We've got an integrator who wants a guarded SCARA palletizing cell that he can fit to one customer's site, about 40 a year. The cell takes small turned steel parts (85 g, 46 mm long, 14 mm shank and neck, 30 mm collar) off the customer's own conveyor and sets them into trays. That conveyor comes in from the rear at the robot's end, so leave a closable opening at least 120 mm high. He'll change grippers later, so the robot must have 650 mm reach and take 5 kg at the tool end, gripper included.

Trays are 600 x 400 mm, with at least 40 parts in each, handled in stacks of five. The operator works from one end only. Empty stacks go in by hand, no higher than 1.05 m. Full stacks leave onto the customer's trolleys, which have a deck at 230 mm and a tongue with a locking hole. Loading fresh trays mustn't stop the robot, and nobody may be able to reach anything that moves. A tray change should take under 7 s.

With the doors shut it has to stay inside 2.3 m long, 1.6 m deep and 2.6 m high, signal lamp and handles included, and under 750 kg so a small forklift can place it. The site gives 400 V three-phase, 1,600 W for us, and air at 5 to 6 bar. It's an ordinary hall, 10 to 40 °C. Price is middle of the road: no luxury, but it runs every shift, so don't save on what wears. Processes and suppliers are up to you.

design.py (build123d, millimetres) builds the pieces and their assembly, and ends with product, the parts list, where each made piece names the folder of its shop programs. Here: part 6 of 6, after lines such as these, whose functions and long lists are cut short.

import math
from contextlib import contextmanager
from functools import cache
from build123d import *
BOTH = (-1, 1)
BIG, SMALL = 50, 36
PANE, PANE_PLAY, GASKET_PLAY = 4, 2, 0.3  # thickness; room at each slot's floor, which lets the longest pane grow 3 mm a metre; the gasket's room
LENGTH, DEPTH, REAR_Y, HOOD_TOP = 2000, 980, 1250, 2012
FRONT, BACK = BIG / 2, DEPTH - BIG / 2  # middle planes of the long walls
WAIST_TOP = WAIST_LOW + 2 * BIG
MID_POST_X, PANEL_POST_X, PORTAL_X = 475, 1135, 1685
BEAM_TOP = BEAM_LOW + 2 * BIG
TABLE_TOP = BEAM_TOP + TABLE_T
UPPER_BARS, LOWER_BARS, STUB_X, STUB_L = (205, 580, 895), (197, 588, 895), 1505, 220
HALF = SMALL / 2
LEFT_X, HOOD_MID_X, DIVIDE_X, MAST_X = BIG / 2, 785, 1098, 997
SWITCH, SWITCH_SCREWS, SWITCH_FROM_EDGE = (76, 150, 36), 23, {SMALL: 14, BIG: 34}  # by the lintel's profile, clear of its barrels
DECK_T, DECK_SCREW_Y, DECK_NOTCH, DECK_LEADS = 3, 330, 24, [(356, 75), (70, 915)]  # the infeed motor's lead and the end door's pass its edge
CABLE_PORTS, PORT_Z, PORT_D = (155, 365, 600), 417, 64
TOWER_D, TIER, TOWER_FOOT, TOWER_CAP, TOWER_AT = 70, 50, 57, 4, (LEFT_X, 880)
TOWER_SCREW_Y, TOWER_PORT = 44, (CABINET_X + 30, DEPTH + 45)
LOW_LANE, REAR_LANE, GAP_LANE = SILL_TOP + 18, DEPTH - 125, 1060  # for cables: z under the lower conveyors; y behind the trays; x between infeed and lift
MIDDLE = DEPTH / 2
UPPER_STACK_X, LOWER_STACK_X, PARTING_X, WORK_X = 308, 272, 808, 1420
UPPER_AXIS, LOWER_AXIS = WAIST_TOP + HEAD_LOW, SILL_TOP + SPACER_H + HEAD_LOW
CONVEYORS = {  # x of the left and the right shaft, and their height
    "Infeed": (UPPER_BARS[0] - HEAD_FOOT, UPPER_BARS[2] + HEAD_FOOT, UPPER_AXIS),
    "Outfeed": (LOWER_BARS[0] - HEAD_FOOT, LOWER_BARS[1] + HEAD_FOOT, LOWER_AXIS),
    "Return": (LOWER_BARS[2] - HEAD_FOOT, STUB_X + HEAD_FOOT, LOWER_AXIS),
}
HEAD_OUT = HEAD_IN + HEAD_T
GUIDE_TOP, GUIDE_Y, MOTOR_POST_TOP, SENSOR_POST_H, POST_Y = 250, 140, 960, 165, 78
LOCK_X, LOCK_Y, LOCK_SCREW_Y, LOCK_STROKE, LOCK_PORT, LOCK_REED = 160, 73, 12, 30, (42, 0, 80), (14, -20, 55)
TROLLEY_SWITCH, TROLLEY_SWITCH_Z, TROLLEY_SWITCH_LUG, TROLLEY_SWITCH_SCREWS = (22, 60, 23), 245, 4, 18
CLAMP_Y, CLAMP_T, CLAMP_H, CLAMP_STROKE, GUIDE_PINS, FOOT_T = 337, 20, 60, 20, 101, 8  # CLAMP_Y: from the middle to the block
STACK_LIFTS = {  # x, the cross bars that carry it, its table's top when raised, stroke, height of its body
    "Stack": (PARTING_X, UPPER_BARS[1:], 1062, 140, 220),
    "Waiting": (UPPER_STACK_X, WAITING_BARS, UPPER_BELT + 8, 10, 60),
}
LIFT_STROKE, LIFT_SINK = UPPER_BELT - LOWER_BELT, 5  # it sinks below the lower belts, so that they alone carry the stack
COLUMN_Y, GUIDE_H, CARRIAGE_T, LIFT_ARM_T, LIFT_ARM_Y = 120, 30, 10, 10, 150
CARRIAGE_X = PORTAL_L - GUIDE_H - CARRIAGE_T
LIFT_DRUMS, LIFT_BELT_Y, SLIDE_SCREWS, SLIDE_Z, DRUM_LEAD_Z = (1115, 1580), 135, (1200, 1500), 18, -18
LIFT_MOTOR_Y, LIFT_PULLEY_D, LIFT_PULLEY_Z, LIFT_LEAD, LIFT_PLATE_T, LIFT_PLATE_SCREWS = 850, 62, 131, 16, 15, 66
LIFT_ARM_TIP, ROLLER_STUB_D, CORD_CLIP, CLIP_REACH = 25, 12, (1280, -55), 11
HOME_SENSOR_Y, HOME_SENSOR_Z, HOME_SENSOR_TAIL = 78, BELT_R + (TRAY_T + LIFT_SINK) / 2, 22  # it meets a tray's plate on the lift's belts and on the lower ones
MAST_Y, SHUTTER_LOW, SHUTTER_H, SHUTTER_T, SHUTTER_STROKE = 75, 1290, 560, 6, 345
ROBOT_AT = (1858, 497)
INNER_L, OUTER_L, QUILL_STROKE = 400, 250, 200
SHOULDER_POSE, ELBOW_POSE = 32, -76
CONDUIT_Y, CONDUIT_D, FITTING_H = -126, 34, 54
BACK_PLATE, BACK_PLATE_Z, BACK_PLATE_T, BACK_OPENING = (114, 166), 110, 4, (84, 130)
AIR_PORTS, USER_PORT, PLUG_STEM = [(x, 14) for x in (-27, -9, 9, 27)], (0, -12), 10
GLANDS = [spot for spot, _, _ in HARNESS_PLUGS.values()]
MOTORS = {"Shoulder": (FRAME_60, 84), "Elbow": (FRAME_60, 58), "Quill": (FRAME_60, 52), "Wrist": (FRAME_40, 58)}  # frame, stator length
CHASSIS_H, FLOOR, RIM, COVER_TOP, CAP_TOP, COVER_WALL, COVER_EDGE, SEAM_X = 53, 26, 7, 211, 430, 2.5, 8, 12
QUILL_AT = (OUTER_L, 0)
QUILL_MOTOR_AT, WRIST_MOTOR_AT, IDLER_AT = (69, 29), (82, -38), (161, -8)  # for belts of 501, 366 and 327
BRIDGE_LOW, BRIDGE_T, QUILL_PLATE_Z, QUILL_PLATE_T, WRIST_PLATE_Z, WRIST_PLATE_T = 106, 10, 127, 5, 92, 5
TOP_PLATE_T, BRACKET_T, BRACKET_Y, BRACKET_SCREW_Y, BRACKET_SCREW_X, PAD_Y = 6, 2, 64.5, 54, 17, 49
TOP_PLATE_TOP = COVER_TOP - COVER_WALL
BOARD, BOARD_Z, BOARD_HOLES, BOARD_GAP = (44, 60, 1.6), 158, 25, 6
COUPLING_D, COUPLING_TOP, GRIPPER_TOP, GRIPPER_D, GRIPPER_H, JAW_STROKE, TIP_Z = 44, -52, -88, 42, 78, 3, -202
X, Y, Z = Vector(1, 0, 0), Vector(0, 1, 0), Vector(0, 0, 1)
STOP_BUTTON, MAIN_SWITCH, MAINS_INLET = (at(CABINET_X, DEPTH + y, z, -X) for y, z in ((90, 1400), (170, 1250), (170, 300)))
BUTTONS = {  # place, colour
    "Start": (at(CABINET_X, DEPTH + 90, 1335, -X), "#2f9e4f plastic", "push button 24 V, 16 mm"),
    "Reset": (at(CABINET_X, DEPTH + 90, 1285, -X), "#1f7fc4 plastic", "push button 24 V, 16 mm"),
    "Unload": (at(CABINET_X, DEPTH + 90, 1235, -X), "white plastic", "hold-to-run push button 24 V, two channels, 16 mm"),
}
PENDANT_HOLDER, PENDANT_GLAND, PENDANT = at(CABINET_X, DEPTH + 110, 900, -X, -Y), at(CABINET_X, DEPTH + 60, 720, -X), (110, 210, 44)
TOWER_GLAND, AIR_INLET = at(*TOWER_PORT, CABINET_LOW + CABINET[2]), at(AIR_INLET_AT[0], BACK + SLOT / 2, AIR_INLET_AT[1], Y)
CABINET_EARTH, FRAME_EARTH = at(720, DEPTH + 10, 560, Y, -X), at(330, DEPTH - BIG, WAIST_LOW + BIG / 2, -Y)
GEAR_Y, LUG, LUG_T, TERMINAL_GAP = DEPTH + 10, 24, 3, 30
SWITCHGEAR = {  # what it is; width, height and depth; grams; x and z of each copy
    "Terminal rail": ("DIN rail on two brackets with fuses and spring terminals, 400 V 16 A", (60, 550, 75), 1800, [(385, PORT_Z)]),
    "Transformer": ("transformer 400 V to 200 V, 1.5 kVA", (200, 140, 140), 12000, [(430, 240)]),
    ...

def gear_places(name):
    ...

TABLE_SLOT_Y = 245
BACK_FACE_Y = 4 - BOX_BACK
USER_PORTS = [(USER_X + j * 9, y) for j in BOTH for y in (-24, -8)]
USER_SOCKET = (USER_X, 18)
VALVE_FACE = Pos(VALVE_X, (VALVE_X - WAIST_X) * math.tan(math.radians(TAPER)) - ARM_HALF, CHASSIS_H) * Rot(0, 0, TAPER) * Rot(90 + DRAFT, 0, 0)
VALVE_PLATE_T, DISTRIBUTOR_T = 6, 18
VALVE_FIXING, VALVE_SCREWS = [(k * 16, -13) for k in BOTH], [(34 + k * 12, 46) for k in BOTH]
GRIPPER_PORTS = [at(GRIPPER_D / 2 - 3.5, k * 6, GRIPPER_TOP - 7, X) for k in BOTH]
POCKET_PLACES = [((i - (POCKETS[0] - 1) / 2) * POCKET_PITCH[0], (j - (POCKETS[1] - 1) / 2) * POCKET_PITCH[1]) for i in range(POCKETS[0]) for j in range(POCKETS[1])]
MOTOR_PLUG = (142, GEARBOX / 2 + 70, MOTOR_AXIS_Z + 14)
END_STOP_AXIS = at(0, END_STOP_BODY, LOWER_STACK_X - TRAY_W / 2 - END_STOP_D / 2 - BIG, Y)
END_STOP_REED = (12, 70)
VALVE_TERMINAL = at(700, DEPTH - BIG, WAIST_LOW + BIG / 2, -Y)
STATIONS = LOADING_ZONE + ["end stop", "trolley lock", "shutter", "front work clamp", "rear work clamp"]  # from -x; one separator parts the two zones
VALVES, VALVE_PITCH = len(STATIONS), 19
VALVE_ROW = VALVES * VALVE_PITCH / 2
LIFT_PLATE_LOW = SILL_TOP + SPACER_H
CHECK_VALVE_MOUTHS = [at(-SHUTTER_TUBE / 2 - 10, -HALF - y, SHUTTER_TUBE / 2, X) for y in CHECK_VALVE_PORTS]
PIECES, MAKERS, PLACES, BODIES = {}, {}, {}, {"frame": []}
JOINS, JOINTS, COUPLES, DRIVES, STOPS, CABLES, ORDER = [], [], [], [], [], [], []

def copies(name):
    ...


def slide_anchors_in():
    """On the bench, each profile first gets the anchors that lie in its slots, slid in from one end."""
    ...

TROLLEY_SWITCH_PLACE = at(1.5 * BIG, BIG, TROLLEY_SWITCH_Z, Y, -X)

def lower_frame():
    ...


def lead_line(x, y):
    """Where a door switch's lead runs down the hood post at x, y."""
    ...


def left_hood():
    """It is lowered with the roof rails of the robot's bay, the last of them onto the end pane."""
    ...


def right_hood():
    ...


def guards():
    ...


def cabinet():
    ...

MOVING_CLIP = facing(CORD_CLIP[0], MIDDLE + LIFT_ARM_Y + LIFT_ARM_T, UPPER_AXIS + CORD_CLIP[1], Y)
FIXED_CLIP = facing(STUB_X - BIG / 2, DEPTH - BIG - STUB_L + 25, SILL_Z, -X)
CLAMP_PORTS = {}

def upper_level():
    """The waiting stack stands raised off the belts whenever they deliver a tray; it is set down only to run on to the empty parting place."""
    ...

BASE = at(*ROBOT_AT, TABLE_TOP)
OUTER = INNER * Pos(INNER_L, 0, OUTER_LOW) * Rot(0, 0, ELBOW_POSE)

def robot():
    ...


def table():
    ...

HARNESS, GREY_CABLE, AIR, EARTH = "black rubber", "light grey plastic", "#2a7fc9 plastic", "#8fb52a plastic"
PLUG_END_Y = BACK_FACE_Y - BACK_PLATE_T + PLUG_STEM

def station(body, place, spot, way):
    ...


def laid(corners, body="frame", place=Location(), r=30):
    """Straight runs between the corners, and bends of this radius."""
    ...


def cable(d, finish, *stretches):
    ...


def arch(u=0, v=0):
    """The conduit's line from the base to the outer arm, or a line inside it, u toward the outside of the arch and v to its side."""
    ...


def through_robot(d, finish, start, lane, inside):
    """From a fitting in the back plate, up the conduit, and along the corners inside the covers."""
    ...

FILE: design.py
def robot_wiring():
    cable(CONDUIT_D, HARNESS, arch())
    (qx, qy), (wx, wy), wrist_top = QUILL_MOTOR_AT, WRIST_MOTOR_AT, WRIST_PLATE_Z + WRIST_PLATE_T + MOTORS["Wrist"][1]
    power, signal, board = GLANDS[0], GLANDS[1], (SEAM_X, BRACKET_T + BOARD_GAP + BOARD[2] - BRACKET_Y, BOARD_Z)
    for (x, z), d, end in ((power, 6, (-8, -30, 75)), (signal, 5, (8, -27, 46))):  # shoulder motor and encoder
        cable(d, HARNESS, laid([(x, PLUG_END_Y, BACK_PLATE_Z + z), (x, -120, BACK_PLATE_Z + z), (end[0], -70, end[2]), end], "frame", BASE, 3 * d))
    through_robot(4, HARNESS, power, (-9, 2), [(0, 46, 170), (0, 46, 80), (0, 30, 80)])  # elbow motor
    through_robot(4, HARNESS, power, (-7, 7), [(20, 42, 175), (20, 42, 100), (qx - 30, qy + 8, 100)])  # quill motor
    through_robot(4, HARNESS, power, (-2, 9), [(30, wy + 6, wrist_top - 12), (wx - 20, wy + 3, wrist_top - 12)])  # wrist motor
    through_robot(3, GREY_CABLE, signal, (-9, -3), [(-10, -44, 150), (-10, -44, 106), (-6, -27, 106)])  # elbow encoder
    through_robot(3, GREY_CABLE, signal, (2, 10), [(26, 40, 182), (26, 40, 43), (qx - 27, qy + 5, 43)])  # quill encoder
    through_robot(3, GREY_CABLE, signal, (6, 8), [(30, wy + 10, wrist_top + 10), (wx - 18, wy + 3, wrist_top + 10)])  # wrist encoder
    through_robot(5, GREY_CABLE, USER_PORT, (-6, -7), [(board[0] - 8, -25, board[2] + 10), (board[0] - 8, board[1] + 7, board[2] + 10)])  # fifteen tool lines
    through_robot(3, HARNESS, power, (-4, 3), [(board[0] + 15, -20, board[2] - 12), (board[0] + 15, board[1] + 7, board[2] - 12)])  # quill brake, to the board and on from it
    cable(3, HARNESS, laid([(board[0] - 15, board[1] + 7, board[2] - 12), (board[0] - 15, -10, board[2] - 12), (board[0] + 4, 40, board[2] - 12), (board[0] + 4, 40, 60), (qx - 30, qy + 8, 60)], "outer arm", OUTER, 9))
    cable(5, GREY_CABLE, laid([(board[0] + 8, board[1] + 7, board[2] + 10), (board[0] + 8, 18, board[2] + 10), (*USER_SOCKET, board[2] + 10), (*USER_SOCKET, TOP_PLATE_TOP - PLUG_STEM)], "outer arm", OUTER, 15))
    for port, top, lane, d in zip(AIR_PORTS, USER_PORTS, ((0, -8), (0, 0), (8, -4), (8, 2)), (4, 4, 6, 6)):
        through_robot(d, AIR, port, lane, [(top[0] - 30, top[1], 181), (*top, 181), (*top, TOP_PLATE_TOP - PLUG_STEM)])
    (vx, vy), valve = VALVE_SCREWS[0], OUTER * VALVE_FACE * Pos(0, 0, VALVE_PLATE_T - 3)
    for d, start, rise, ends in ((6, (*USER_PORTS[2], TOP_PLATE_TOP + 13), 72, [((-24, 70, 26), -Y), ((-2, 22, 46), X), ((vx, vy - 24, 21), -Z)]),
                                 (5, (*USER_SOCKET, TOP_PLATE_TOP + 16), 76, [((-44, 80, 16), -Y), ((-50, 10, 14), -Y), ((VALVE_FIXING[0][0] - 12, VALVE_FIXING[0][1], 12), X)]),
                                 (5, (*USER_SOCKET, TOP_PLATE_TOP + 16), 80, [((-16, 130, 16), Vector(1, -2, 0)), ((vx - 21, vy + 19, 12), -Y)])):
        cable(d, HARNESS, [station("outer arm", OUTER, start, Z), station("outer arm", OUTER, (135, -42, COVER_TOP + rise), Vector(2, -1, 0))], [station("outer arm", valve, *end) for end in ends])
    for k in BOTH:
        cable(4, HARNESS, [station("outer arm", valve, (vx + 18 + 5 * k, vy - 24, 21), Z), station("outer arm", valve, (vx + 8 + 5 * k, -20, 46), Vector(-1, -2, 0)),
                           station("outer arm", OUTER, (OUTER_L - 40, -62, -22 + 3 * k), Vector(-3, 1, -1)), station("outer arm", OUTER, (OUTER_L - 48, 30, -40 + 3 * k), Vector(1, 1, -0.3)),
                           station("quill", OUTER, (OUTER_L + 50, 20, -62 + 3 * k), Vector(0.2, -1, -0.8)), station("quill", OUTER * Pos(*QUILL_AT) * GRIPPER_PORTS[k > 0], (0, 0, 9), -Z)])


def to_cabinet(d, finish, corners, port, place, first=()):
    """On from the corners to a place in one of the three ports of the back wall."""
    x, z = CABLE_PORTS[port] + place[0], PORT_Z + place[1]
    cable(d, finish, first, laid([*corners, (x, Vector(corners[-1]).Y, z), (x, GEAR_Y + TERMINAL_GAP, z)], r=4 * d))


def motor_lead(name):
    """From the plug of a geared motor, in a loop, down to the low lane."""
    end = 0 if name == "Infeed" else 1
    hand, z = 1 - 2 * end, CONVEYORS[name][2] + MOTOR_PLUG[1]
    x, y = CONVEYORS[name][end] + hand * MOTOR_PLUG[0], MIDDLE - HEAD_OUT - MOTOR_PLUG[2]
    return [(x + hand * u, y - v, height) for u, v, height in ((0, 0, z), (100, 0, z), (100, 10, z - 66), (36, 18, z - 66), (36, 26, z + 14), (112, 36, z + 14), (112, 36, LOW_LANE))]


def drum_motor_cord():
    """Along the rear arm to its clip, and from there coiled, with the home sensor's cores, to a clip under the return conveyor; the coil is drawn as a plain hose."""
    (x, y, z), (u, v, w) = ((clip * Pos(CLIP_REACH, 0, 5.5)).position for clip in (MOVING_CLIP, FIXED_CLIP))
    lead, slant, lane = Vector(LIFT_DRUMS[1], MIDDLE + LIFT_ARM_Y, UPPER_AXIS + DRUM_LEAD_Z), Vector(5, 2, -4), REAR_LANE - 12
    top, foot = station("lift", Location(), (x + 12, y + 13, z - 26), slant), station("frame", Location(), (u - 16, v - 4, w + 28), slant)
    cable(7, HARNESS, laid([lead, lead + Y * 30, (x + 40, y + 8, lead.Z), (x, y, lead.Z), (x, y, z - 9)], "lift", r=21), [top])
    tail, back, low = (PLACES["Home sensor"][0] * Pos(0, 0, HOME_SENSOR_TAIL)).position, CARRIAGE_X + CARRIAGE_T + 7, z + 12
    under_block = [tail, tail + X * 14, tail + Vector(14, 0, -34), (back, tail.Y, low + 28), (back, tail.Y, low), (back, y + 13, low), (x + 40, y + 13, low), (x + 12, y + 13, z - 26)]
    cable(3, HARNESS, laid(under_block, "lift", r=10))
    cable(22, HARNESS, [top, foot])
    to_cabinet(7, HARNESS, [(u, v, w + 9), (u, v, w - 34), (u - 34, lane, w - 34), (u - 34, lane, 315), (650, lane, 315)], 2, (14, -14), [foot])


def power_wiring():
    (x, y), rear = ROBOT_AT, REAR_LANE
    for k, ((u, z), d) in enumerate(((GLANDS[0], 12), (GLANDS[1], 12), (USER_PORT, 7))):
        start, drop, height = (x + u, y + BACK_FACE_Y - 22, TABLE_TOP + BACK_PLATE_Z + z), TABLE_SLOT_Y - 5 * k + 5, 690 + 14 * k
        corners = [start, (x + u, drop, start[2]), (x + u, drop, BEAM_TOP - 60), (x + u, rear, BEAM_TOP - 60), (1780, rear, BEAM_TOP - 60 - 14 * k), (1780, rear, height), (980, rear, height), (900, rear, 520 + 14 * k), (680, rear, 520 + 14 * k)]
        to_cabinet(d, HARNESS, corners, 2, (14 * k - 12, 12))
    for name, port, place in (("Infeed", 1, (-12, 12)), ("Outfeed", 1, (4, 16))):
        lead = motor_lead(name)
        to_cabinet(7, GREY_CABLE, [*lead, (lead[-1][0], rear + 36, LOW_LANE), (lead[-1][0], rear + 36, 330)], port, place)
    lead, x = motor_lead("Return"), LIFT_DRUMS[0] - 115  # it runs along the front, and crosses beyond the tips of the lift's arms
    to_cabinet(7, GREY_CABLE, [*lead, (x, lead[-1][1], LOW_LANE), (x, rear, LOW_LANE), (x, rear, 300), (660, rear, 300), (660, rear, 360)], 2, (0, -18))
    for d, u, z, place in ((9, -15, 500, (-16, -6)), (6, 15, 488, (18, -2))):  # lift motor with brake, and its encoder
        x, y = PORTAL_X + u, LIFT_MOTOR_Y - 70
        to_cabinet(d, GREY_CABLE, [(x, y, LIFT_PLATE_LOW + LIFT_PLATE_T + 170), (x, y, z - 20), (x - 60, rear - 20, z), (680, rear - 20, z)], 2, place)
    drum_motor_cord()
    z = WAIST_TOP - STACK_LIFTS["Stack"][4]
    to_cabinet(7, GREY_CABLE, [(PARTING_X, MIDDLE + 40, z), (PARTING_X, MIDDLE + 40, 570), (PARTING_X, rear + 14, 570), (640, rear + 14, 570)], 2, (0, -2))


def dock_leads():
    """The trolley switch and the reed switches of the lock and the end stop; their leads cross under the outfeed."""
    (w, h, d), z, rear = TROLLEY_SWITCH, LOW_LANE + 8, REAR_LANE + 50
    switch = (TROLLEY_SWITCH_PLACE * Pos(-BIG / 2 - 2 - w / 2, -h / 2, TROLLEY_SWITCH_LUG - d / 2)).position
    lock = (PLACES["Lock cylinder"][0] * Pos(*LOCK_REED)).position
    stop = (PLACES["End stop cylinder"][0] * Pos(*END_STOP_REED, 2 * END_STOP_AXIS.position.Z + 4)).position
    ways = [([switch, (switch.X, switch.Y, z)], 5, (0, -14)),
            ([lock, (lock.X, lock.Y - 7, z), (switch.X + 8, lock.Y - 7, z)], 3, (-12, 12)),
            ([stop, (switch.X - 7, stop.Y, stop.Z), (switch.X - 7, stop.Y + 20, z)], 3, (12, 12))]
    for k, (corners, size, place) in enumerate(ways):
        x = corners[-1][0]
        to_cabinet(size, HARNESS, [*corners, (x, rear + 6 * k, z), (x, rear + 6 * k, 340)], 0, place)


def door_leads():
    """Those of the upper doors run down the hood's posts, through their clips."""
    front, end, rear = lead_line(DIVIDE_X, FRONT), lead_line(LEFT_X, BACK), lead_line(DIVIDE_X, BACK)
    ways = [([(*front, 1740), (*front, 880), (1130, 62, 856), (1130, 62, 756), (GAP_LANE, 100, 756), (GAP_LANE, REAR_LANE + 12, 756), (520, REAR_LANE + 12, 756)], (-12, 0)),
            ([(*end, 1776), (*end, 910), (*DECK_LEADS[1], 865), (*DECK_LEADS[1], 640)], (0, 0)),
            ([(1135, 1080, 1792), (*rear, 1930), (*rear, 900), (1135, 900, 860), (1135, 900, 790), (1100, REAR_LANE - 12, 748), (510, REAR_LANE - 12, 748)], (12, 0)),
            ([(120, 100, 568), (120, 100, 775), (120, REAR_LANE + 40, 775), (120, REAR_LANE + 40, 640)], (0, 14))]
    for place, (corners, in_port) in zip(PLACES["Door switch"], ways):
        to_cabinet(6, GREY_CABLE, [*((place * Pos(0, HALF - SWITCH[1] - drop, SWITCH[2] / 2)).position for drop in (16, 70)), *corners], 0, in_port)


def signal_wiring():
    creep, last, lower, *tails = [(place * Pos(0, 0, 10)).position for place in PLACES["Sensor"]]
    for tail, k in zip((last, creep), BOTH):
        to_cabinet(4, HARNESS, [tail, tail + Y * 24, (tail.X, tail.Y + 24, 360)], 0, (12 * k, -14))
    for k, place in zip(BOTH, PLACES["Limit switch"]):
        (x, y, z), height = (place * Pos(7, 9 * k, 6)).position, 520 - 4 * k
        to_cabinet(4, HARNESS, [(x, y, z), (x, y, height), (x + 38, y, height), (x + 38, REAR_LANE - 28, height), (440, REAR_LANE - 28, height)], 1, (9 * k, -7))
    (x, y, z), rear = (PLACES["Shutter switch"][0] * Pos(0, -15, 22)).position, REAR_LANE + 33
    to_cabinet(5, HARNESS, [(x, y, z), (x, y, z - 44), (x, rear, z - 44), (x, rear, 740), (x - 40, REAR_LANE + 12, 740), (500, REAR_LANE + 12, 740)], 1, (16, 10))
    to_cabinet(4, HARNESS, [lower, lower + Vector(0, 1, -40), (800, 915, lower.Z - 40), (400, 915, lower.Z - 40)], 1, (-18, 0))
    dock_leads()
    ways = [[tails[0] - Y * 14, (1190, 62, 870), (1190, 62, 772), (GAP_LANE, 100, 772), (GAP_LANE, REAR_LANE, 772)],
            [tails[1] - Y * 12, (650, 62, 880), (650, 62, 780), (650, REAR_LANE - 6, 780)],
            [tails[2] + Y * 10, tails[2] + Vector(0, 10, -35), (tails[2].X, 915, 880), (tails[2].X, 915, 780), (tails[2].X, REAR_LANE + 18, 780)],
            [tails[3] + Vector(0, 1, -20), (tails[3].X, 915, 1200), (tails[3].X, 915, 764), (tails[3].X, REAR_LANE + 6, 764)]]
    for k, (tail, corners) in enumerate(zip(tails, ways)):
        to_cabinet(4, HARNESS, [tail, *corners, (560 - 8 * k, *corners[-1][1:]), (560 - 8 * k, corners[-1][1], 640)], 1, (8 * k - 8, -16))
    door_leads()
    relay, z = gear_places("Safety relay")[0].position + Z * SWITCHGEAR["Safety relay"][1][1] / 2, HOOD_TOP + PANE + 13
    down = [(*TOWER_PORT, relay.Z + 150), (relay.X - 30, TOWER_PORT[1], relay.Z + 80), (relay.X - 30, TOWER_PORT[1], relay.Z)]
    cable(6, GREY_CABLE, laid([(TOWER_AT[0] + HALF, TOWER_AT[1], z), (TOWER_PORT[0], TOWER_AT[1], z), (*TOWER_PORT, z + 18), *down], r=18))
    for k, button in enumerate([STOP_BUTTON.position] + [place.position for place, *_ in BUTTONS.values()]):
        cable(5, GREY_CABLE, laid([button + X * 8, (relay.X - 12 * k, button.Y, button.Z), (relay.X - 12 * k, button.Y, relay.Z)]))
    (x, y, z), gland = (PENDANT_HOLDER * Pos(0, 0, 32)).position, PENDANT_GLAND.position
    home = [(x - 10, gland.Y, gland.Z), (relay.X - 30, gland.Y, gland.Z), (relay.X - 30, gland.Y, relay.Z - SWITCHGEAR["Safety relay"][1][1])]
    cable(6, HARNESS, laid([(x, y, z), (x, y, z - 400), (x - 10, gland.Y, z - 400), *home], r=20))
    plug = (VALVE_TERMINAL * Pos(VALVE_ROW - 0.5, -25, 30)).position
    to_cabinet(7, GREY_CABLE, [plug, plug + X * 30, plug + Vector(30, 0, -140), (420, plug.Y, plug.Z - 140)], 1, (0, 0))


def cabinet_wiring():
    """From the inlet through the main switch to the fuses and terminals, and from these straight to each unit and each earth lug."""
    inlet, switch, half, y = MAINS_INLET.position, MAIN_SWITCH.position + X * 30, SWITCHGEAR["Terminal rail"][1][0] / 2, DEPTH + 60
    cable(10, HARNESS, laid([inlet + X * 8, inlet + X * 75, (inlet.X + 75, inlet.Y, switch.Z - 5), switch - Z * 5]))
    cable(10, HARNESS, laid([switch + Z * 5, switch + Vector(120, 0, 5), (switch.X + 120, inlet.Y, PORT_Z), (switch.X + 120, GEAR_Y + SWITCHGEAR["Terminal rail"][1][2], PORT_Z)]))
    lug = (CABINET_EARTH * Pos(0, -20, 3)).position
    cable(5, EARTH, laid([lug, lug - Z * 40, (CABLE_PORTS[2] + 20, y, lug.Z - 40), (CABLE_PORTS[2] + 20, y, PORT_Z + half)], r=20))
    lug = (FRAME_EARTH * Pos(0, -20, 3)).position
    to_cabinet(5, EARTH, [lug, lug - Z * 30, lug + Vector(0, -8, -60), lug + Vector(0, -8, -280)], 1, (18, 0))
    _, (_, inverter, _), _, inverters = SWITCHGEAR["Inverter"]
    for name, (_, (_, height, _), _, spots) in list(SWITCHGEAR.items())[1:]:
        for x, z in spots:
            way = 1 if z > PORT_Z else -1
            start = inverters[-1][1] + inverter / 2 if name == "Braking resistor" else PORT_Z + way * half  # the resistor hangs on the lift's inverter
            cable(10, GREY_CABLE, laid([(x, y, start), (x, y, z - way * height / 2)]))


def air_lines():
    def valve(name, port=0):
        return (VALVE_TERMINAL * Pos(VALVE_PITCH * (STATIONS.index(name) + 0.5) - VALVE_ROW, -60, 20 + 18 * port)).position

    for k, (clamp, ends) in enumerate(CLAMP_PORTS.items()):
        for port, end in enumerate(map(Vector, ends)):
            home, height = valve(clamp, port), 660 - 12 * k - 6 * port
            past = max(end.Y, POST_Y + 30)  # the sensor's post
            x, y = (GAP_LANE - 6 * port, min(past, REAR_LANE)) if k < 2 else (home.X, end.Y)
            side = [(end.X, end.Y, WAIST_TOP + 22), (1300, past, WAIST_TOP + 22), (1190, past, WAIST_TOP + 22), (1190, y, height), (x, y, height)] if k < 2 else [(end.X, y, height), (x, y, height)]
            across = [(x, REAR_LANE, height)] if abs(y - REAR_LANE) > 40 else []
            cable(4, AIR, laid([end, *side, *across, *[(home.X + 40, REAR_LANE, height)] * (k < 2), (home.X, home.Y, height), home], r=14))
    for port, mouth in enumerate(CHECK_VALVE_MOUTHS):
        end, home, y, low = (PLACES["Shutter check valve"][0] * mouth).position, valve("shutter", port), REAR_LANE + 24 - 8 * port, 590 - 8 * port
        cable(6, AIR, laid([end, (end.X, y, end.Z), (end.X, y, low), (1000, REAR_LANE, low), (home.X + 40, REAR_LANE, low), (home.X, home.Y, 620), home], r=20))
    inlet, (x, y, z) = AIR_INLET.position - Y * 9, (VALVE_TERMINAL * Pos(-VALVE_ROW - 28, -20, 30)).position
    cable(8, AIR, laid([inlet, (inlet.X, 920, inlet.Z), (inlet.X, 920, 550), (x - 40, 920, 550), (x - 40, y, z), (x, y, z)], r=24))
    (u, v), home = AIR_PORTS[2], (VALVE_TERMINAL * Pos(VALVE_ROW - 0.5, -50, 20)).position
    x, z, drop = ROBOT_AT[0] + u, TABLE_TOP + BACK_PLATE_Z + v, TABLE_SLOT_Y - 12
    to_robot = [(home.X + 40, home.Y, home.Z), (home.X + 40, REAR_LANE, 732), (1770, REAR_LANE, 732), (1770, REAR_LANE, 810), (x, REAR_LANE, 810), (x, drop, 810), (x, drop, z)]
    cable(6, AIR, laid([home, *to_robot, (x, ROBOT_AT[1] + BACK_FACE_Y - BACK_PLATE_T - 13, z)], r=20))
    end, x, y, home = (PLACES["Lock cylinder"][0] * Pos(*LOCK_PORT)).position, LOWER_BARS[0] + 70, REAR_LANE + 55, valve("trolley lock")
    cable(6, AIR, laid([end, (x, LOCK_Y, end.Z), (x, LOCK_Y, LOW_LANE), (x, y, LOW_LANE), (x, y, 580), (home.X, y, 580), home], r=20))
    for port in range(2):  # the waiting lift has its ports underneath, below the deck
        end, y, home = Vector(UPPER_STACK_X - 20 + 40 * port, MIDDLE + 40, WAIST_TOP - STACK_LIFTS["Waiting"][4]), REAR_LANE - 18, valve("waiting lift", port)
        low = 608 - 8 * port
        cable(6, AIR, laid([end, end - Z * 45, (end.X, y, end.Z - 45), (end.X, y, low), (home.X, y, low), (home.X, home.Y, low), home], r=20))
    x, y, home = LOWER_BARS[0] + 58, REAR_LANE + 63, valve("end stop")
    cable(6, AIR, laid([(BIG + 2 * END_STOP_AXIS.position.Z + 12, MIDDLE, LOW_LANE), (x, MIDDLE, LOW_LANE), (x, y, LOW_LANE), (x, y, 570), (home.X, y, 570), home], r=20))


def wiring():
    robot_wiring()
    power_wiring()
    signal_wiring()
    cabinet_wiring()
    air_lines()


def over_pocket(k):
    x, y = WORK_X + POCKET_PLACES[k][0] - ROBOT_AT[0], MIDDLE + POCKET_PLACES[k][1] - ROBOT_AT[1]
    elbow = math.acos((x**2 + y**2 - INNER_L**2 - OUTER_L**2) / (2 * INNER_L * OUTER_L))
    shoulder = math.atan2(-x, y) - math.atan2(OUTER_L * math.sin(elbow), INNER_L + OUTER_L * math.cos(elbow))
    return {"shoulder": round(math.degrees(shoulder) - SHOULDER_POSE, 3), "elbow": round(math.degrees(elbow) - ELBOW_POSE, 3)}


if __name__ == "__main__":
    lower_frame()
    upper_level()
    table()
    robot()
    left_hood()
    right_hood()
    guards()
    cabinet()
    slide_anchors_in()
    wiring()
    assembly = Compound(children=[
        *copies("Corner post"),  # Corner post
        *copies("Foot M12x60"),  # Foot M12x60
        *copies("Barrel 50"),  # Barrel 50
        *copies("Short sill"),  # Short sill
        *copies("Left back panel"),  # Left back panel
        *copies("Stack window gasket"),  # Stack window gasket
        *copies("Middle post"),  # Middle post
        *copies("Long sill"),  # Long sill
        *copies("Right back panel"),  # Right back panel
        *copies("Drive window gasket"),  # Drive window gasket
        *copies("Panel post"),  # Panel post
        *copies("Lift window"),  # Lift window
        *copies("Lift window gasket"),  # Lift window gasket
        *copies("Waist rail"),  # Waist rail
        *copies("End cap 50x100"),  # End cap 50x100
        *copies("Portal post"),  # Portal post
        *copies("Foot M12x45"),  # Foot M12x45
        *copies("End cap 50x50"),  # End cap 50x50
        *copies("Table sill"),  # Table sill
        *copies("Table window"),  # Table window
        *copies("Table window gasket"),  # Table window gasket
        *copies("Table post"),  # Table post
        *copies("Table rail"),  # Table rail
        *copies("Cross bar"),  # Cross bar
        *copies("Door jamb"),  # Door jamb
        *copies("Barrel 36"),  # Barrel 36
        *copies("Cross beam"),  # Cross beam
        *copies("Guide post"),  # Guide post
        *copies("Stack guide"),  # Stack guide
        *copies("Slot nut M6"),  # Slot nut M6
        *copies("Sensor plate"),  # Sensor plate
        *copies("Sensor"),  # Sensor
        *copies("Cap screw M6x12"),  # Cap screw M6x12
        *copies("End stop cylinder"),  # End stop cylinder
        *copies("End stop bolt"),  # End stop bolt
        *copies("Cap screw M6x16"),  # Cap screw M6x16
        *copies("Spacer"),  # Spacer
        *copies("Outfeed rail"),  # Outfeed rail
        *copies("Outfeed rollers"),  # Outfeed rollers
        *copies("Right head"),  # Right head
        *copies("Bearing 6004 outer ring"),  # Bearing 6004 outer ring
        *copies("Bearing 6004 inner ring"),  # Bearing 6004 inner ring
        *copies("Cap screw M6x30"),  # Cap screw M6x30
        *copies("Left head"),  # Left head
        *copies("Idler shaft"),  # Idler shaft
        *copies("Belt drum"),  # Belt drum
        *copies("Drive shaft"),  # Drive shaft
        *copies("Outfeed belt"),  # Outfeed belt
        *copies("Hexagon screw M6x40"),  # Hexagon screw M6x40
        *copies("Nip guard"),  # Nip guard
        *copies("Button screw M6x10"),  # Button screw M6x10
        *copies("Key"),  # Key
        *copies("Right geared motor"),  # Right geared motor
        *copies("Hollow shaft"),  # Hollow shaft
        *copies("Cap screw M6x35"),  # Cap screw M6x35
        *copies("Cap screw M6x55"),  # Cap screw M6x55
        *copies("Lock cylinder"),  # Lock cylinder
        *copies("Lock bolt"),  # Lock bolt
        *copies("Tray plate"),  # Tray plate
        *copies("Dowel 8x16"),  # Dowel 8x16
        *copies("Nest"),  # Nest
        *copies("Tray wall"),  # Tray wall
        *copies("Countersunk screw M6x20"),  # Countersunk screw M6x20
        *copies("Workpiece"),  # Workpiece
        *copies("Deck"),  # Deck
        *copies("Lift column"),  # Lift column
        *copies("Ball screw"),  # Ball screw
        *copies("Ball nut"),  # Ball nut
        *copies("Nut bracket"),  # Nut bracket
        *copies("Cap screw M5x20"),  # Cap screw M5x20
        *copies("Screw foot plate"),  # Screw foot plate
        *copies("Screw support"),  # Screw support
        *copies("Screw support sleeve"),  # Screw support sleeve
        *copies("Cap screw M4x16"),  # Cap screw M4x16
        *copies("End buffer"),  # End buffer
        *copies("Screw lock nut"),  # Screw lock nut
        *copies("Bearing 6001 outer ring"),  # Bearing 6001 outer ring
        *copies("Bearing 6001 inner ring"),  # Bearing 6001 inner ring
        *copies("Circlip"),  # Circlip
        *copies("Screw bearing plate"),  # Screw bearing plate
        *copies("Key 3x18"),  # Key 3x18
        *copies("Screw pulley"),  # Screw pulley
        *copies("Set screw M6x16"),  # Set screw M6x16
        *copies("Short lift column"),  # Short lift column
        *copies("Cap screw M12x45"),  # Cap screw M12x45
        *copies("Lift motor plate"),  # Lift motor plate
        *copies("Lift motor"),  # Lift motor
        *copies("Lift rotor"),  # Lift rotor
        *copies("Countersunk screw M5x22"),  # Countersunk screw M5x22
        *copies("Key 4x18"),  # Key 4x18
        *copies("Lift pulley"),  # Lift pulley
        *copies("Cap screw M6x60"),  # Cap screw M6x60
        *copies("Cap screw M6x25"),  # Cap screw M6x25
        *copies("Lift belt"),  # Lift belt
        *copies("Slot nut M5"),  # Slot nut M5
        *copies("Guide rail"),  # Guide rail
        *copies("Guide block"),  # Guide block
        *copies("Cap screw M5x16"),  # Cap screw M5x16
        *copies("Limit switch"),  # Limit switch
        *copies("Cap screw M6x20"),  # Cap screw M6x20
        *copies("Lift carriage"),  # Lift carriage
        *copies("Home sensor"),  # Home sensor
        *copies("Countersunk screw M5x16"),  # Countersunk screw M5x16
        *copies("Lift arm"),  # Lift arm
        *copies("Roller axle"),  # Roller axle
        *copies("Roller shell"),  # Roller shell
        *copies("Drum motor axle"),  # Drum motor axle
        *copies("Drum motor shell"),  # Drum motor shell
        *copies("Belt slide"),  # Belt slide
        *copies("Cap screw M5x30"),  # Cap screw M5x30
        *copies("Carriage belt"),  # Carriage belt
        *copies("Cord clip"),  # Cord clip
        *copies("Stub bar"),  # Stub bar
        *copies("Return rail"),  # Return rail
        *copies("Return rollers"),  # Return rollers
        *copies("Idler stub"),  # Idler stub
        *copies("Drive stub"),  # Drive stub
        *copies("Return belt"),  # Return belt
        *copies("Return guide pillar"),  # Return guide pillar
        *copies("Return side guide"),  # Return side guide
        *copies("Cap screw M6x130"),  # Cap screw M6x130
        *copies("Lift post"),  # Lift post
        *copies("Post cover"),  # Post cover
        *copies("Valve terminal"),  # Valve terminal
        *copies("Air inlet"),  # Air inlet
        *copies("Lock nut M16"),  # Lock nut M16
        *copies("Earth lug"),  # Earth lug
        *copies("Cap screw M6x10"),  # Cap screw M6x10
        *copies("Table ledge"),  # Table ledge
        *copies("Cap screw M6x40"),  # Cap screw M6x40
        *copies("End window"),  # End window
        *copies("End window gasket"),  # End window gasket
        *copies("Stack window"),  # Stack window
        *copies("Drive window"),  # Drive window
        *copies("Panel stop"),  # Panel stop
        *copies("Trolley switch"),  # Trolley switch
        *copies("Countersunk screw M6x14"),  # Countersunk screw M6x14
        *copies("Motor post"),  # Motor post
        *copies("Infeed rail"),  # Infeed rail
        *copies("Infeed rollers"),  # Infeed rollers
        *copies("Infeed belt"),  # Infeed belt
        *copies("Left geared motor"),  # Left geared motor
        *copies("Infeed guide pillar"),  # Infeed guide pillar
        *copies("Infeed side guide"),  # Infeed side guide
        *copies("Cap screw M6x100"),  # Cap screw M6x100
        *copies("Stack actuator"),  # Stack actuator
        *copies("Stack yoke"),  # Stack yoke
        *copies("Stack plate"),  # Stack plate
        *copies("Stack table"),  # Stack table
        *copies("Countersunk screw M8x20"),  # Countersunk screw M8x20
        *copies("Waiting actuator"),  # Waiting actuator
        *copies("Waiting yoke"),  # Waiting yoke
        *copies("Waiting plate"),  # Waiting plate
        *copies("Work clamp foot"),  # Work clamp foot
        *copies("Work clamp rod"),  # Work clamp rod
        *copies("Work sensor post"),  # Work sensor post
        *copies("Parting clamp foot"),  # Parting clamp foot
        *copies("Parting clamp rod"),  # Parting clamp rod
        *copies("Short sensor post"),  # Short sensor post
        *copies("Work clamp block"),  # Work clamp block
        *copies("Guide bush"),  # Guide bush
        *copies("Clamp cylinder 20"),  # Clamp cylinder 20
        *copies("Clamp piston 20"),  # Clamp piston 20
        *copies("Clamp jaw"),  # Clamp jaw
        *copies("Guide shaft"),  # Guide shaft
        *copies("Index pin"),  # Index pin
        *copies("Shaft washer"),  # Shaft washer
        *copies("Button screw M5x10"),  # Button screw M5x10
        *copies("Cap screw M6x70"),  # Cap screw M6x70
        *copies("Clamp cylinder 25"),  # Clamp cylinder 25
        *copies("Clamp piston 25"),  # Clamp piston 25
        *copies("Cap screw M5x65"),  # Cap screw M5x65
        *copies("Parting clamp block"),  # Parting clamp block
        *copies("Sensor post"),  # Sensor post
        *copies("Table plate"),  # Table plate
        *copies("Dowel 8x24"),  # Dowel 8x24
        *copies("Foot washer"),  # Foot washer
        *copies("Base"),  # Base
        *copies("Shoulder flange"),  # Shoulder flange
        *copies("O ring"),  # O ring
        *copies("Shoulder stator"),  # Shoulder stator
        *copies("Shoulder rotor"),  # Shoulder rotor
        *copies("Shoulder encoder"),  # Shoulder encoder
        *copies("Cap screw M5x14"),  # Cap screw M5x14
        *copies("Heat sink"),  # Heat sink
        *copies("Band clamp"),  # Band clamp
        *copies("Shoulder wave generator"),  # Shoulder wave generator
        *copies("Cap screw M5x12"),  # Cap screw M5x12
        *copies("Shoulder circular spline"),  # Shoulder circular spline
        *copies("Shoulder flexspline"),  # Shoulder flexspline
        *copies("Cap screw M6x45"),  # Cap screw M6x45
        *copies("Base ring"),  # Base ring
        *copies("Base fitting"),  # Base fitting
        *copies("Back plate"),  # Back plate
        *copies("Power plug"),  # Power plug
        *copies("Lock nut M32"),  # Lock nut M32
        *copies("Signal plug"),  # Signal plug
        *copies("Lock nut M25"),  # Lock nut M25
        *copies("User socket"),  # User socket
        *copies("Air fitting"),  # Air fitting
        *copies("Button screw M4x10"),  # Button screw M4x10
        *copies("Inner arm"),  # Inner arm
        *copies("Arm cap"),  # Arm cap
        *copies("Cap screw M10x25"),  # Cap screw M10x25
        *copies("Arm lid"),  # Arm lid
        *copies("Buffer"),  # Buffer
        *copies("Stop bolt"),  # Stop bolt
        *copies("Output spacer"),  # Output spacer
        *copies("Chassis"),  # Chassis
        *copies("Elbow adapter"),  # Elbow adapter
        *copies("Cap screw M5x22"),  # Cap screw M5x22
        *copies("Elbow stator"),  # Elbow stator
        *copies("Elbow rotor"),  # Elbow rotor
        *copies("Elbow encoder"),  # Elbow encoder
        *copies("Elbow wave generator"),  # Elbow wave generator
        *copies("Elbow circular spline"),  # Elbow circular spline
        *copies("Elbow flexspline"),  # Elbow flexspline
        *copies("Cover bracket"),  # Cover bracket
        *copies("Clinch nut M4"),  # Clinch nut M4
        *copies("Clinch nut M5"),  # Clinch nut M5
        *copies("Board standoff"),  # Board standoff
        *copies("Cap screw M4x10"),  # Cap screw M4x10
        *copies("Nut housing"),  # Nut housing
        *copies("Spline nut"),  # Spline nut
        *copies("Cap screw M4x14"),  # Cap screw M4x14
        *copies("Spline nut pulley"),  # Spline nut pulley
        *copies("Cap screw M4x25"),  # Cap screw M4x25
        *copies("Pinion holder"),  # Pinion holder
        *copies("Bearing 6000 outer ring"),  # Bearing 6000 outer ring
        *copies("Bearing 6000 inner ring"),  # Bearing 6000 inner ring
        *copies("Bearing spacer"),  # Bearing spacer
        *copies("Inner spacer"),  # Inner spacer
        *copies("Pinion shaft"),  # Pinion shaft
        *copies("Pinion pulley"),  # Pinion pulley
        *copies("Tension block"),  # Tension block
        *copies("Hexagon screw M5x20"),  # Hexagon screw M5x20
        *copies("Wide wrist belt"),  # Wide wrist belt
        *copies("Reduction pulley"),  # Reduction pulley
        *copies("Set screw M5x8"),  # Set screw M5x8
        *copies("Pillar 66"),  # Pillar 66
        *copies("Wrist motor plate"),  # Wrist motor plate
        *copies("Wrist stator"),  # Wrist stator
        *copies("Wrist rotor"),  # Wrist rotor
        *copies("Wrist encoder"),  # Wrist encoder
        *copies("Cap screw M4x12"),  # Cap screw M4x12
        *copies("Wrist motor pulley"),  # Wrist motor pulley
        *copies("Set screw M3x4"),  # Set screw M3x4
        *copies("Cap screw M5x18"),  # Cap screw M5x18
        *copies("Narrow wrist belt"),  # Narrow wrist belt
        *copies("Bridge pillar"),  # Bridge pillar
        *copies("Countersunk screw M5x35"),  # Countersunk screw M5x35
        *copies("Nut bridge"),  # Nut bridge
        *copies("Screw nut"),  # Screw nut
        *copies("Screw nut pulley"),  # Screw nut pulley
        *copies("Quill motor support"),  # Quill motor support
        *copies("Quill stator"),  # Quill stator
        *copies("Quill rotor"),  # Quill rotor
        *copies("Quill brake"),  # Quill brake
        *copies("Quill encoder"),  # Quill encoder
        *copies("Quill motor pulley"),  # Quill motor pulley
        *copies("Set screw M4x6"),  # Set screw M4x6
        *copies("Quill motor plate"),  # Quill motor plate
        *copies("Quill belt"),  # Quill belt
        *copies("Quill shaft"),  # Quill shaft
        *copies("Stop ring"),  # Stop ring
        *copies("Stop collar"),  # Stop collar
        *copies("Junction board"),  # Junction board
        *copies("Cap screw M3x6"),  # Cap screw M3x6
        *copies("Connector plate"),  # Connector plate
        *copies("Countersunk screw M5x12"),  # Countersunk screw M5x12
        *copies("Elbow fitting"),  # Elbow fitting
        *copies("Front cover"),  # Front cover
        *copies("Rear cover"),  # Rear cover
        *copies("Button screw M4x8"),  # Button screw M4x8
        *copies("Valve plate"),  # Valve plate
        *copies("Distributor"),  # Distributor
        *copies("Cap screw M4x30"),  # Cap screw M4x30
        *copies("Valve"),  # Valve
        *copies("Valve coil"),  # Valve coil
        *copies("Gripper body"),  # Gripper body
        *copies("Gripper jaw"),  # Gripper jaw
        *copies("Finger"),  # Finger
        *copies("Cap screw M3x10"),  # Cap screw M3x10
        *copies("Tool coupling"),  # Tool coupling
        *copies("Set screw M6x12"),  # Set screw M6x12
        *copies("Cap screw M8x45"),  # Cap screw M8x45
        *copies("End pane"),  # End pane
        *copies("End pane gasket"),  # End pane gasket
        *copies("Hood post"),  # Hood post
        *copies("Long hood rail"),  # Long hood rail
        *copies("Wide hood pane"),  # Wide hood pane
        *copies("Wide hood pane gasket"),  # Wide hood pane gasket
        *copies("Short hood rail"),  # Short hood rail
        *copies("Narrow hood pane"),  # Narrow hood pane
        *copies("Narrow hood pane gasket"),  # Narrow hood pane gasket
        *copies("Lead clip"),  # Lead clip
        *copies("Hood cross rail"),  # Hood cross rail
        *copies("Dividing pane"),  # Dividing pane
        *copies("Dividing pane gasket"),  # Dividing pane gasket

        *copies("Mast"),  # Mast
        *copies("Mast tie"),  # Mast tie
        *copies("Shutter guide"),  # Shutter guide
        *copies("Mast plate"),  # Mast plate
        *copies("Shutter cylinder"),  # Shutter cylinder
        *copies("Shutter slider"),  # Shutter slider
        *copies("Shutter check valve"),  # Shutter check valve
        *copies("Shutter switch"),  # Shutter switch
        *copies("Shutter pane"),  # Shutter pane
        *copies("Pane washer"),  # Pane washer
        *copies("Button screw M6x14"),  # Button screw M6x14
        *copies("Shutter tag"),  # Shutter tag
        *copies("Filler post"),  # Filler post
        *copies("End cap 36x36"),  # End cap 36x36
        *copies("Shutter filler"),  # Shutter filler
        *copies("Rear rail"),  # Rear rail
        *copies("Roof rail"),  # Roof rail
        *copies("End roof rail"),  # End roof rail
        *copies("Latch post"),  # Latch post
        *copies("Corner stub"),  # Corner stub
        *copies("Roof stub"),  # Roof stub
        *copies("Doorway rail"),  # Doorway rail
        *copies("Hinge post"),  # Hinge post
        *copies("Window rail"),  # Window rail
        *copies("Robot window"),  # Robot window
        *copies("Robot window gasket"),  # Robot window gasket
        *copies("Window post"),  # Window post
        *copies("Annex roof rail"),  # Annex roof rail
        *copies("Upper annex pane"),  # Upper annex pane
        *copies("Upper annex pane gasket"),  # Upper annex pane gasket
        *copies("Annex sill"),  # Annex sill
        *copies("Left annex pane"),  # Left annex pane
        *copies("Left annex pane gasket"),  # Left annex pane gasket
        *copies("Lower annex pane"),  # Lower annex pane
        *copies("Lower annex pane gasket"),  # Lower annex pane gasket
        *copies("Rear post"),  # Rear post
        *copies("Foot M8x60"),  # Foot M8x60
        *copies("Rear pane"),  # Rear pane
        *copies("Rear pane gasket"),  # Rear pane gasket
        *copies("Blanking pane"),  # Blanking pane
        *copies("Door switch"),  # Door switch
        *copies("Front door stile"),  # Front door stile
        *copies("Front door rail"),  # Front door rail
        *copies("Front door pane"),  # Front door pane
        *copies("Front door pane gasket"),  # Front door pane gasket
        *copies("Hinge fixed leaf"),  # Hinge fixed leaf
        *copies("Hinge moving leaf"),  # Hinge moving leaf
        *copies("Handle"),  # Handle
        *copies("Armature"),  # Armature
        *copies("End door stile"),  # End door stile
        *copies("End door rail"),  # End door rail
        *copies("End door pane"),  # End door pane
        *copies("End door pane gasket"),  # End door pane gasket
        *copies("Rear door stile"),  # Rear door stile
        *copies("Rear door rail"),  # Rear door rail
        *copies("Rear door pane"),  # Rear door pane
        *copies("Rear door pane gasket"),  # Rear door pane gasket
        *copies("Unloading door stile"),  # Unloading door stile
        *copies("Unloading door rail"),  # Unloading door rail
        *copies("Unloading door pane"),  # Unloading door pane
        *copies("Unloading door pane gasket"),  # Unloading door pane gasket
        *copies("Packed armature"),  # Packed armature
        *copies("Panel stile"),  # Panel stile
        *copies("Panel rail"),  # Panel rail
        *copies("Panel pane"),  # Panel pane
        *copies("Panel pane gasket"),  # Panel pane gasket
        *copies("Button screw M6x50"),  # Button screw M6x50
        *copies("Left roof"),  # Left roof
        *copies("Right roof"),  # Right roof
        *copies("Tower foot"),  # Tower foot
        *copies("Blue lamp"),  # Blue lamp
        *copies("Green lamp"),  # Green lamp
        *copies("Amber lamp"),  # Amber lamp
        *copies("Red lamp"),  # Red lamp
        *copies("Cabinet"),  # Cabinet
        *copies("Grommet"),  # Grommet
        *copies("Terminal rail"),  # Terminal rail
        *copies("Transformer"),  # Transformer
        *copies("Power supply"),  # Power supply
        *copies("Safety relay"),  # Safety relay
        *copies("Drive contactors"),  # Drive contactors
        *copies("Motor driver"),  # Motor driver
        *copies("Sequence controller"),  # Sequence controller
        *copies("Braking resistor"),  # Braking resistor
        *copies("Inverter"),  # Inverter
        *copies("Robot controller"),  # Robot controller
        *copies("Cap screw M6x8"),  # Cap screw M6x8
        *copies("Stop button"),  # Stop button
        *copies("Main switch"),  # Main switch
        *copies("Lock nut M22"),  # Lock nut M22
        *copies("Mains inlet"),  # Mains inlet
        *copies("Start button"),  # Start button
        *copies("Reset button"),  # Reset button
        *copies("Unload button"),  # Unload button
        *copies("Cable gland"),  # Cable gland
        *copies("Pendant holder"),  # Pendant holder
        *copies("Pendant"),  # Pendant
        *copies("Cabinet door"),  # Cabinet door
        *copies("Button screw M6x25"),  # Button screw M6x25
        *copies("Anchor 50"),  # Anchor 50
        *copies("Anchor 36"),  # Anchor 36
    ])

    product = {
        "name": "SCARA palletizing cell",
        "yearly": 40,
        "pieces": PIECES,
        "bodies": BODIES,
        "joins": JOINS,
        "joints": JOINTS,
        "stops": STOPS,
        "couples": COUPLES,
        "drives": DRIVES,
        # Supply: 400 V three-phase, 700 VA for the tray changer, and 200 V from a transformer for the robot; air at 5 to 6 bar. All of it starts in the cabinet.
        # The inlet feeds the main switch, and that the fuses. Cabinet and frame have an earth lug each; every motor cable has an earth core.
        # 200 V, 12 A peak, switched: four servo amplifiers, through the power plug, to the shoulder, elbow, quill and wrist motors.
        # 400 V, 2 A, switched: four inverters, each through its own cable, to the three geared motors and to the lift motor with its brake. The lift's
        # inverter also has the encoder's cable, both limit switches and the braking resistor, which takes the 400 W of a descent.
        # 24 V, 20 A, always on: PLC, safety relay, start, reset and unload buttons, pendant, door magnets, sensors and tower. The four door switches, the
        # shutter switch, the trolley switch and the unload button go to the safety relay; the light, home and reed sensors go to the PLC.
        # 24 V, 16 A, from that through the drive contactors: the two motor drivers, for the stack actuator with its brake and for the drum motor; the coils
        # of the valve terminal; the tool valve, through the user socket; the supply of the robot controller's brake output.
        # 24 V, 0.3 A, from that output, through two poles of the power plug and the junction board: the quill's brake. The controller opens it only once
        # the quill's amplifier holds the position, and drops it before servo-off and on any alarm.
        # 5 V, 1 A, from the robot controller: its four encoders, through the signal plug.
        # Each door stays locked until what it guards stands still. Either stop button, the front door and the rear door open all contactors: 200 V, 400 V
        # and the drives' 24 V go, the brakes drop, both air zones are vented, and the shutter stays where it is.
        # The end door does the same, unless the shutter's switch sees it shut: then it cuts every tray drive of both levels (the three conveyors, the lift
        # with its belts, the stack actuator) and the loading zone's air, and only the robot works on.
        # The unloading door cuts the same drives and air, and the robot too. While it is open the outfeed alone can run, at a safely limited 30 mm/s, and
        # only while the trolley switch sees a trolley, the lock's bolt is up, the end stop is down, the other doors are shut and the unload button is held.
        # Air: inlet, filter, and a dump valve for each zone of the terminal. Loading zone: waiting lift and parting clamps. Other zone: end stop, trolley
        # lock, shutter through its check valves, work clamps, and through the robot to its tool valve.
        "cables": CABLES,
        "order": ORDER,
        # The robot's rating at its tool end; the gripper on it is sized for this cell's 85 g workpiece.
        "tools": [{"on": "Tool coupling-1", "at": [round(v, 1) for v in (OUTER * Pos(OUTER_L, 0, GRIPPER_TOP)).position], "payload_kg": 5}],
        "carries": [{"on": ["Lift arm-1", "Lift arm-2"], "newtons": 650}, {"on": ["Stack table-1"], "newtons": 650}, {"on": ["Stack table-2"], "newtons": 650},
                    {"on": ["Clamp jaw-1", "Clamp jaw-2"], "newtons": 300}, {"on": ["Clamp jaw-3", "Clamp jaw-4"], "newtons": 520}],
        "spec": {"grams": 585000, "volts": 400, "watts": 1600},
        "show": [
            {"move": {**over_pocket(19), "wrist": 180, "left jaw": JAW_STROKE, "right jaw": JAW_STROKE}, "seconds": 1.4},
            {"move": {"quill": -83}, "seconds": 0.5},
            {"move": {"left jaw": 0.5, "right jaw": 0.5}, "seconds": 0.2},
            {"move": {"quill": 0}, "seconds": 0.5},
            {"move": {"shoulder": -5, "elbow": 5, "wrist": -180, "front work clamp": -CLAMP_STROKE, "rear work clamp": -CLAMP_STROKE}, "seconds": 1.4},
            {"move": {"quill": -160, "lift": -LIFT_STROKE + 20, "stack lift": -130, "shutter": -SHUTTER_STROKE}, "seconds": 1.5},
            {"move": {"quill": 0, "shoulder": 0, "elbow": 0, "wrist": 0, "lift": 0, "stack lift": 0, "shutter": 0}, "seconds": 1.5},
        ],
    }
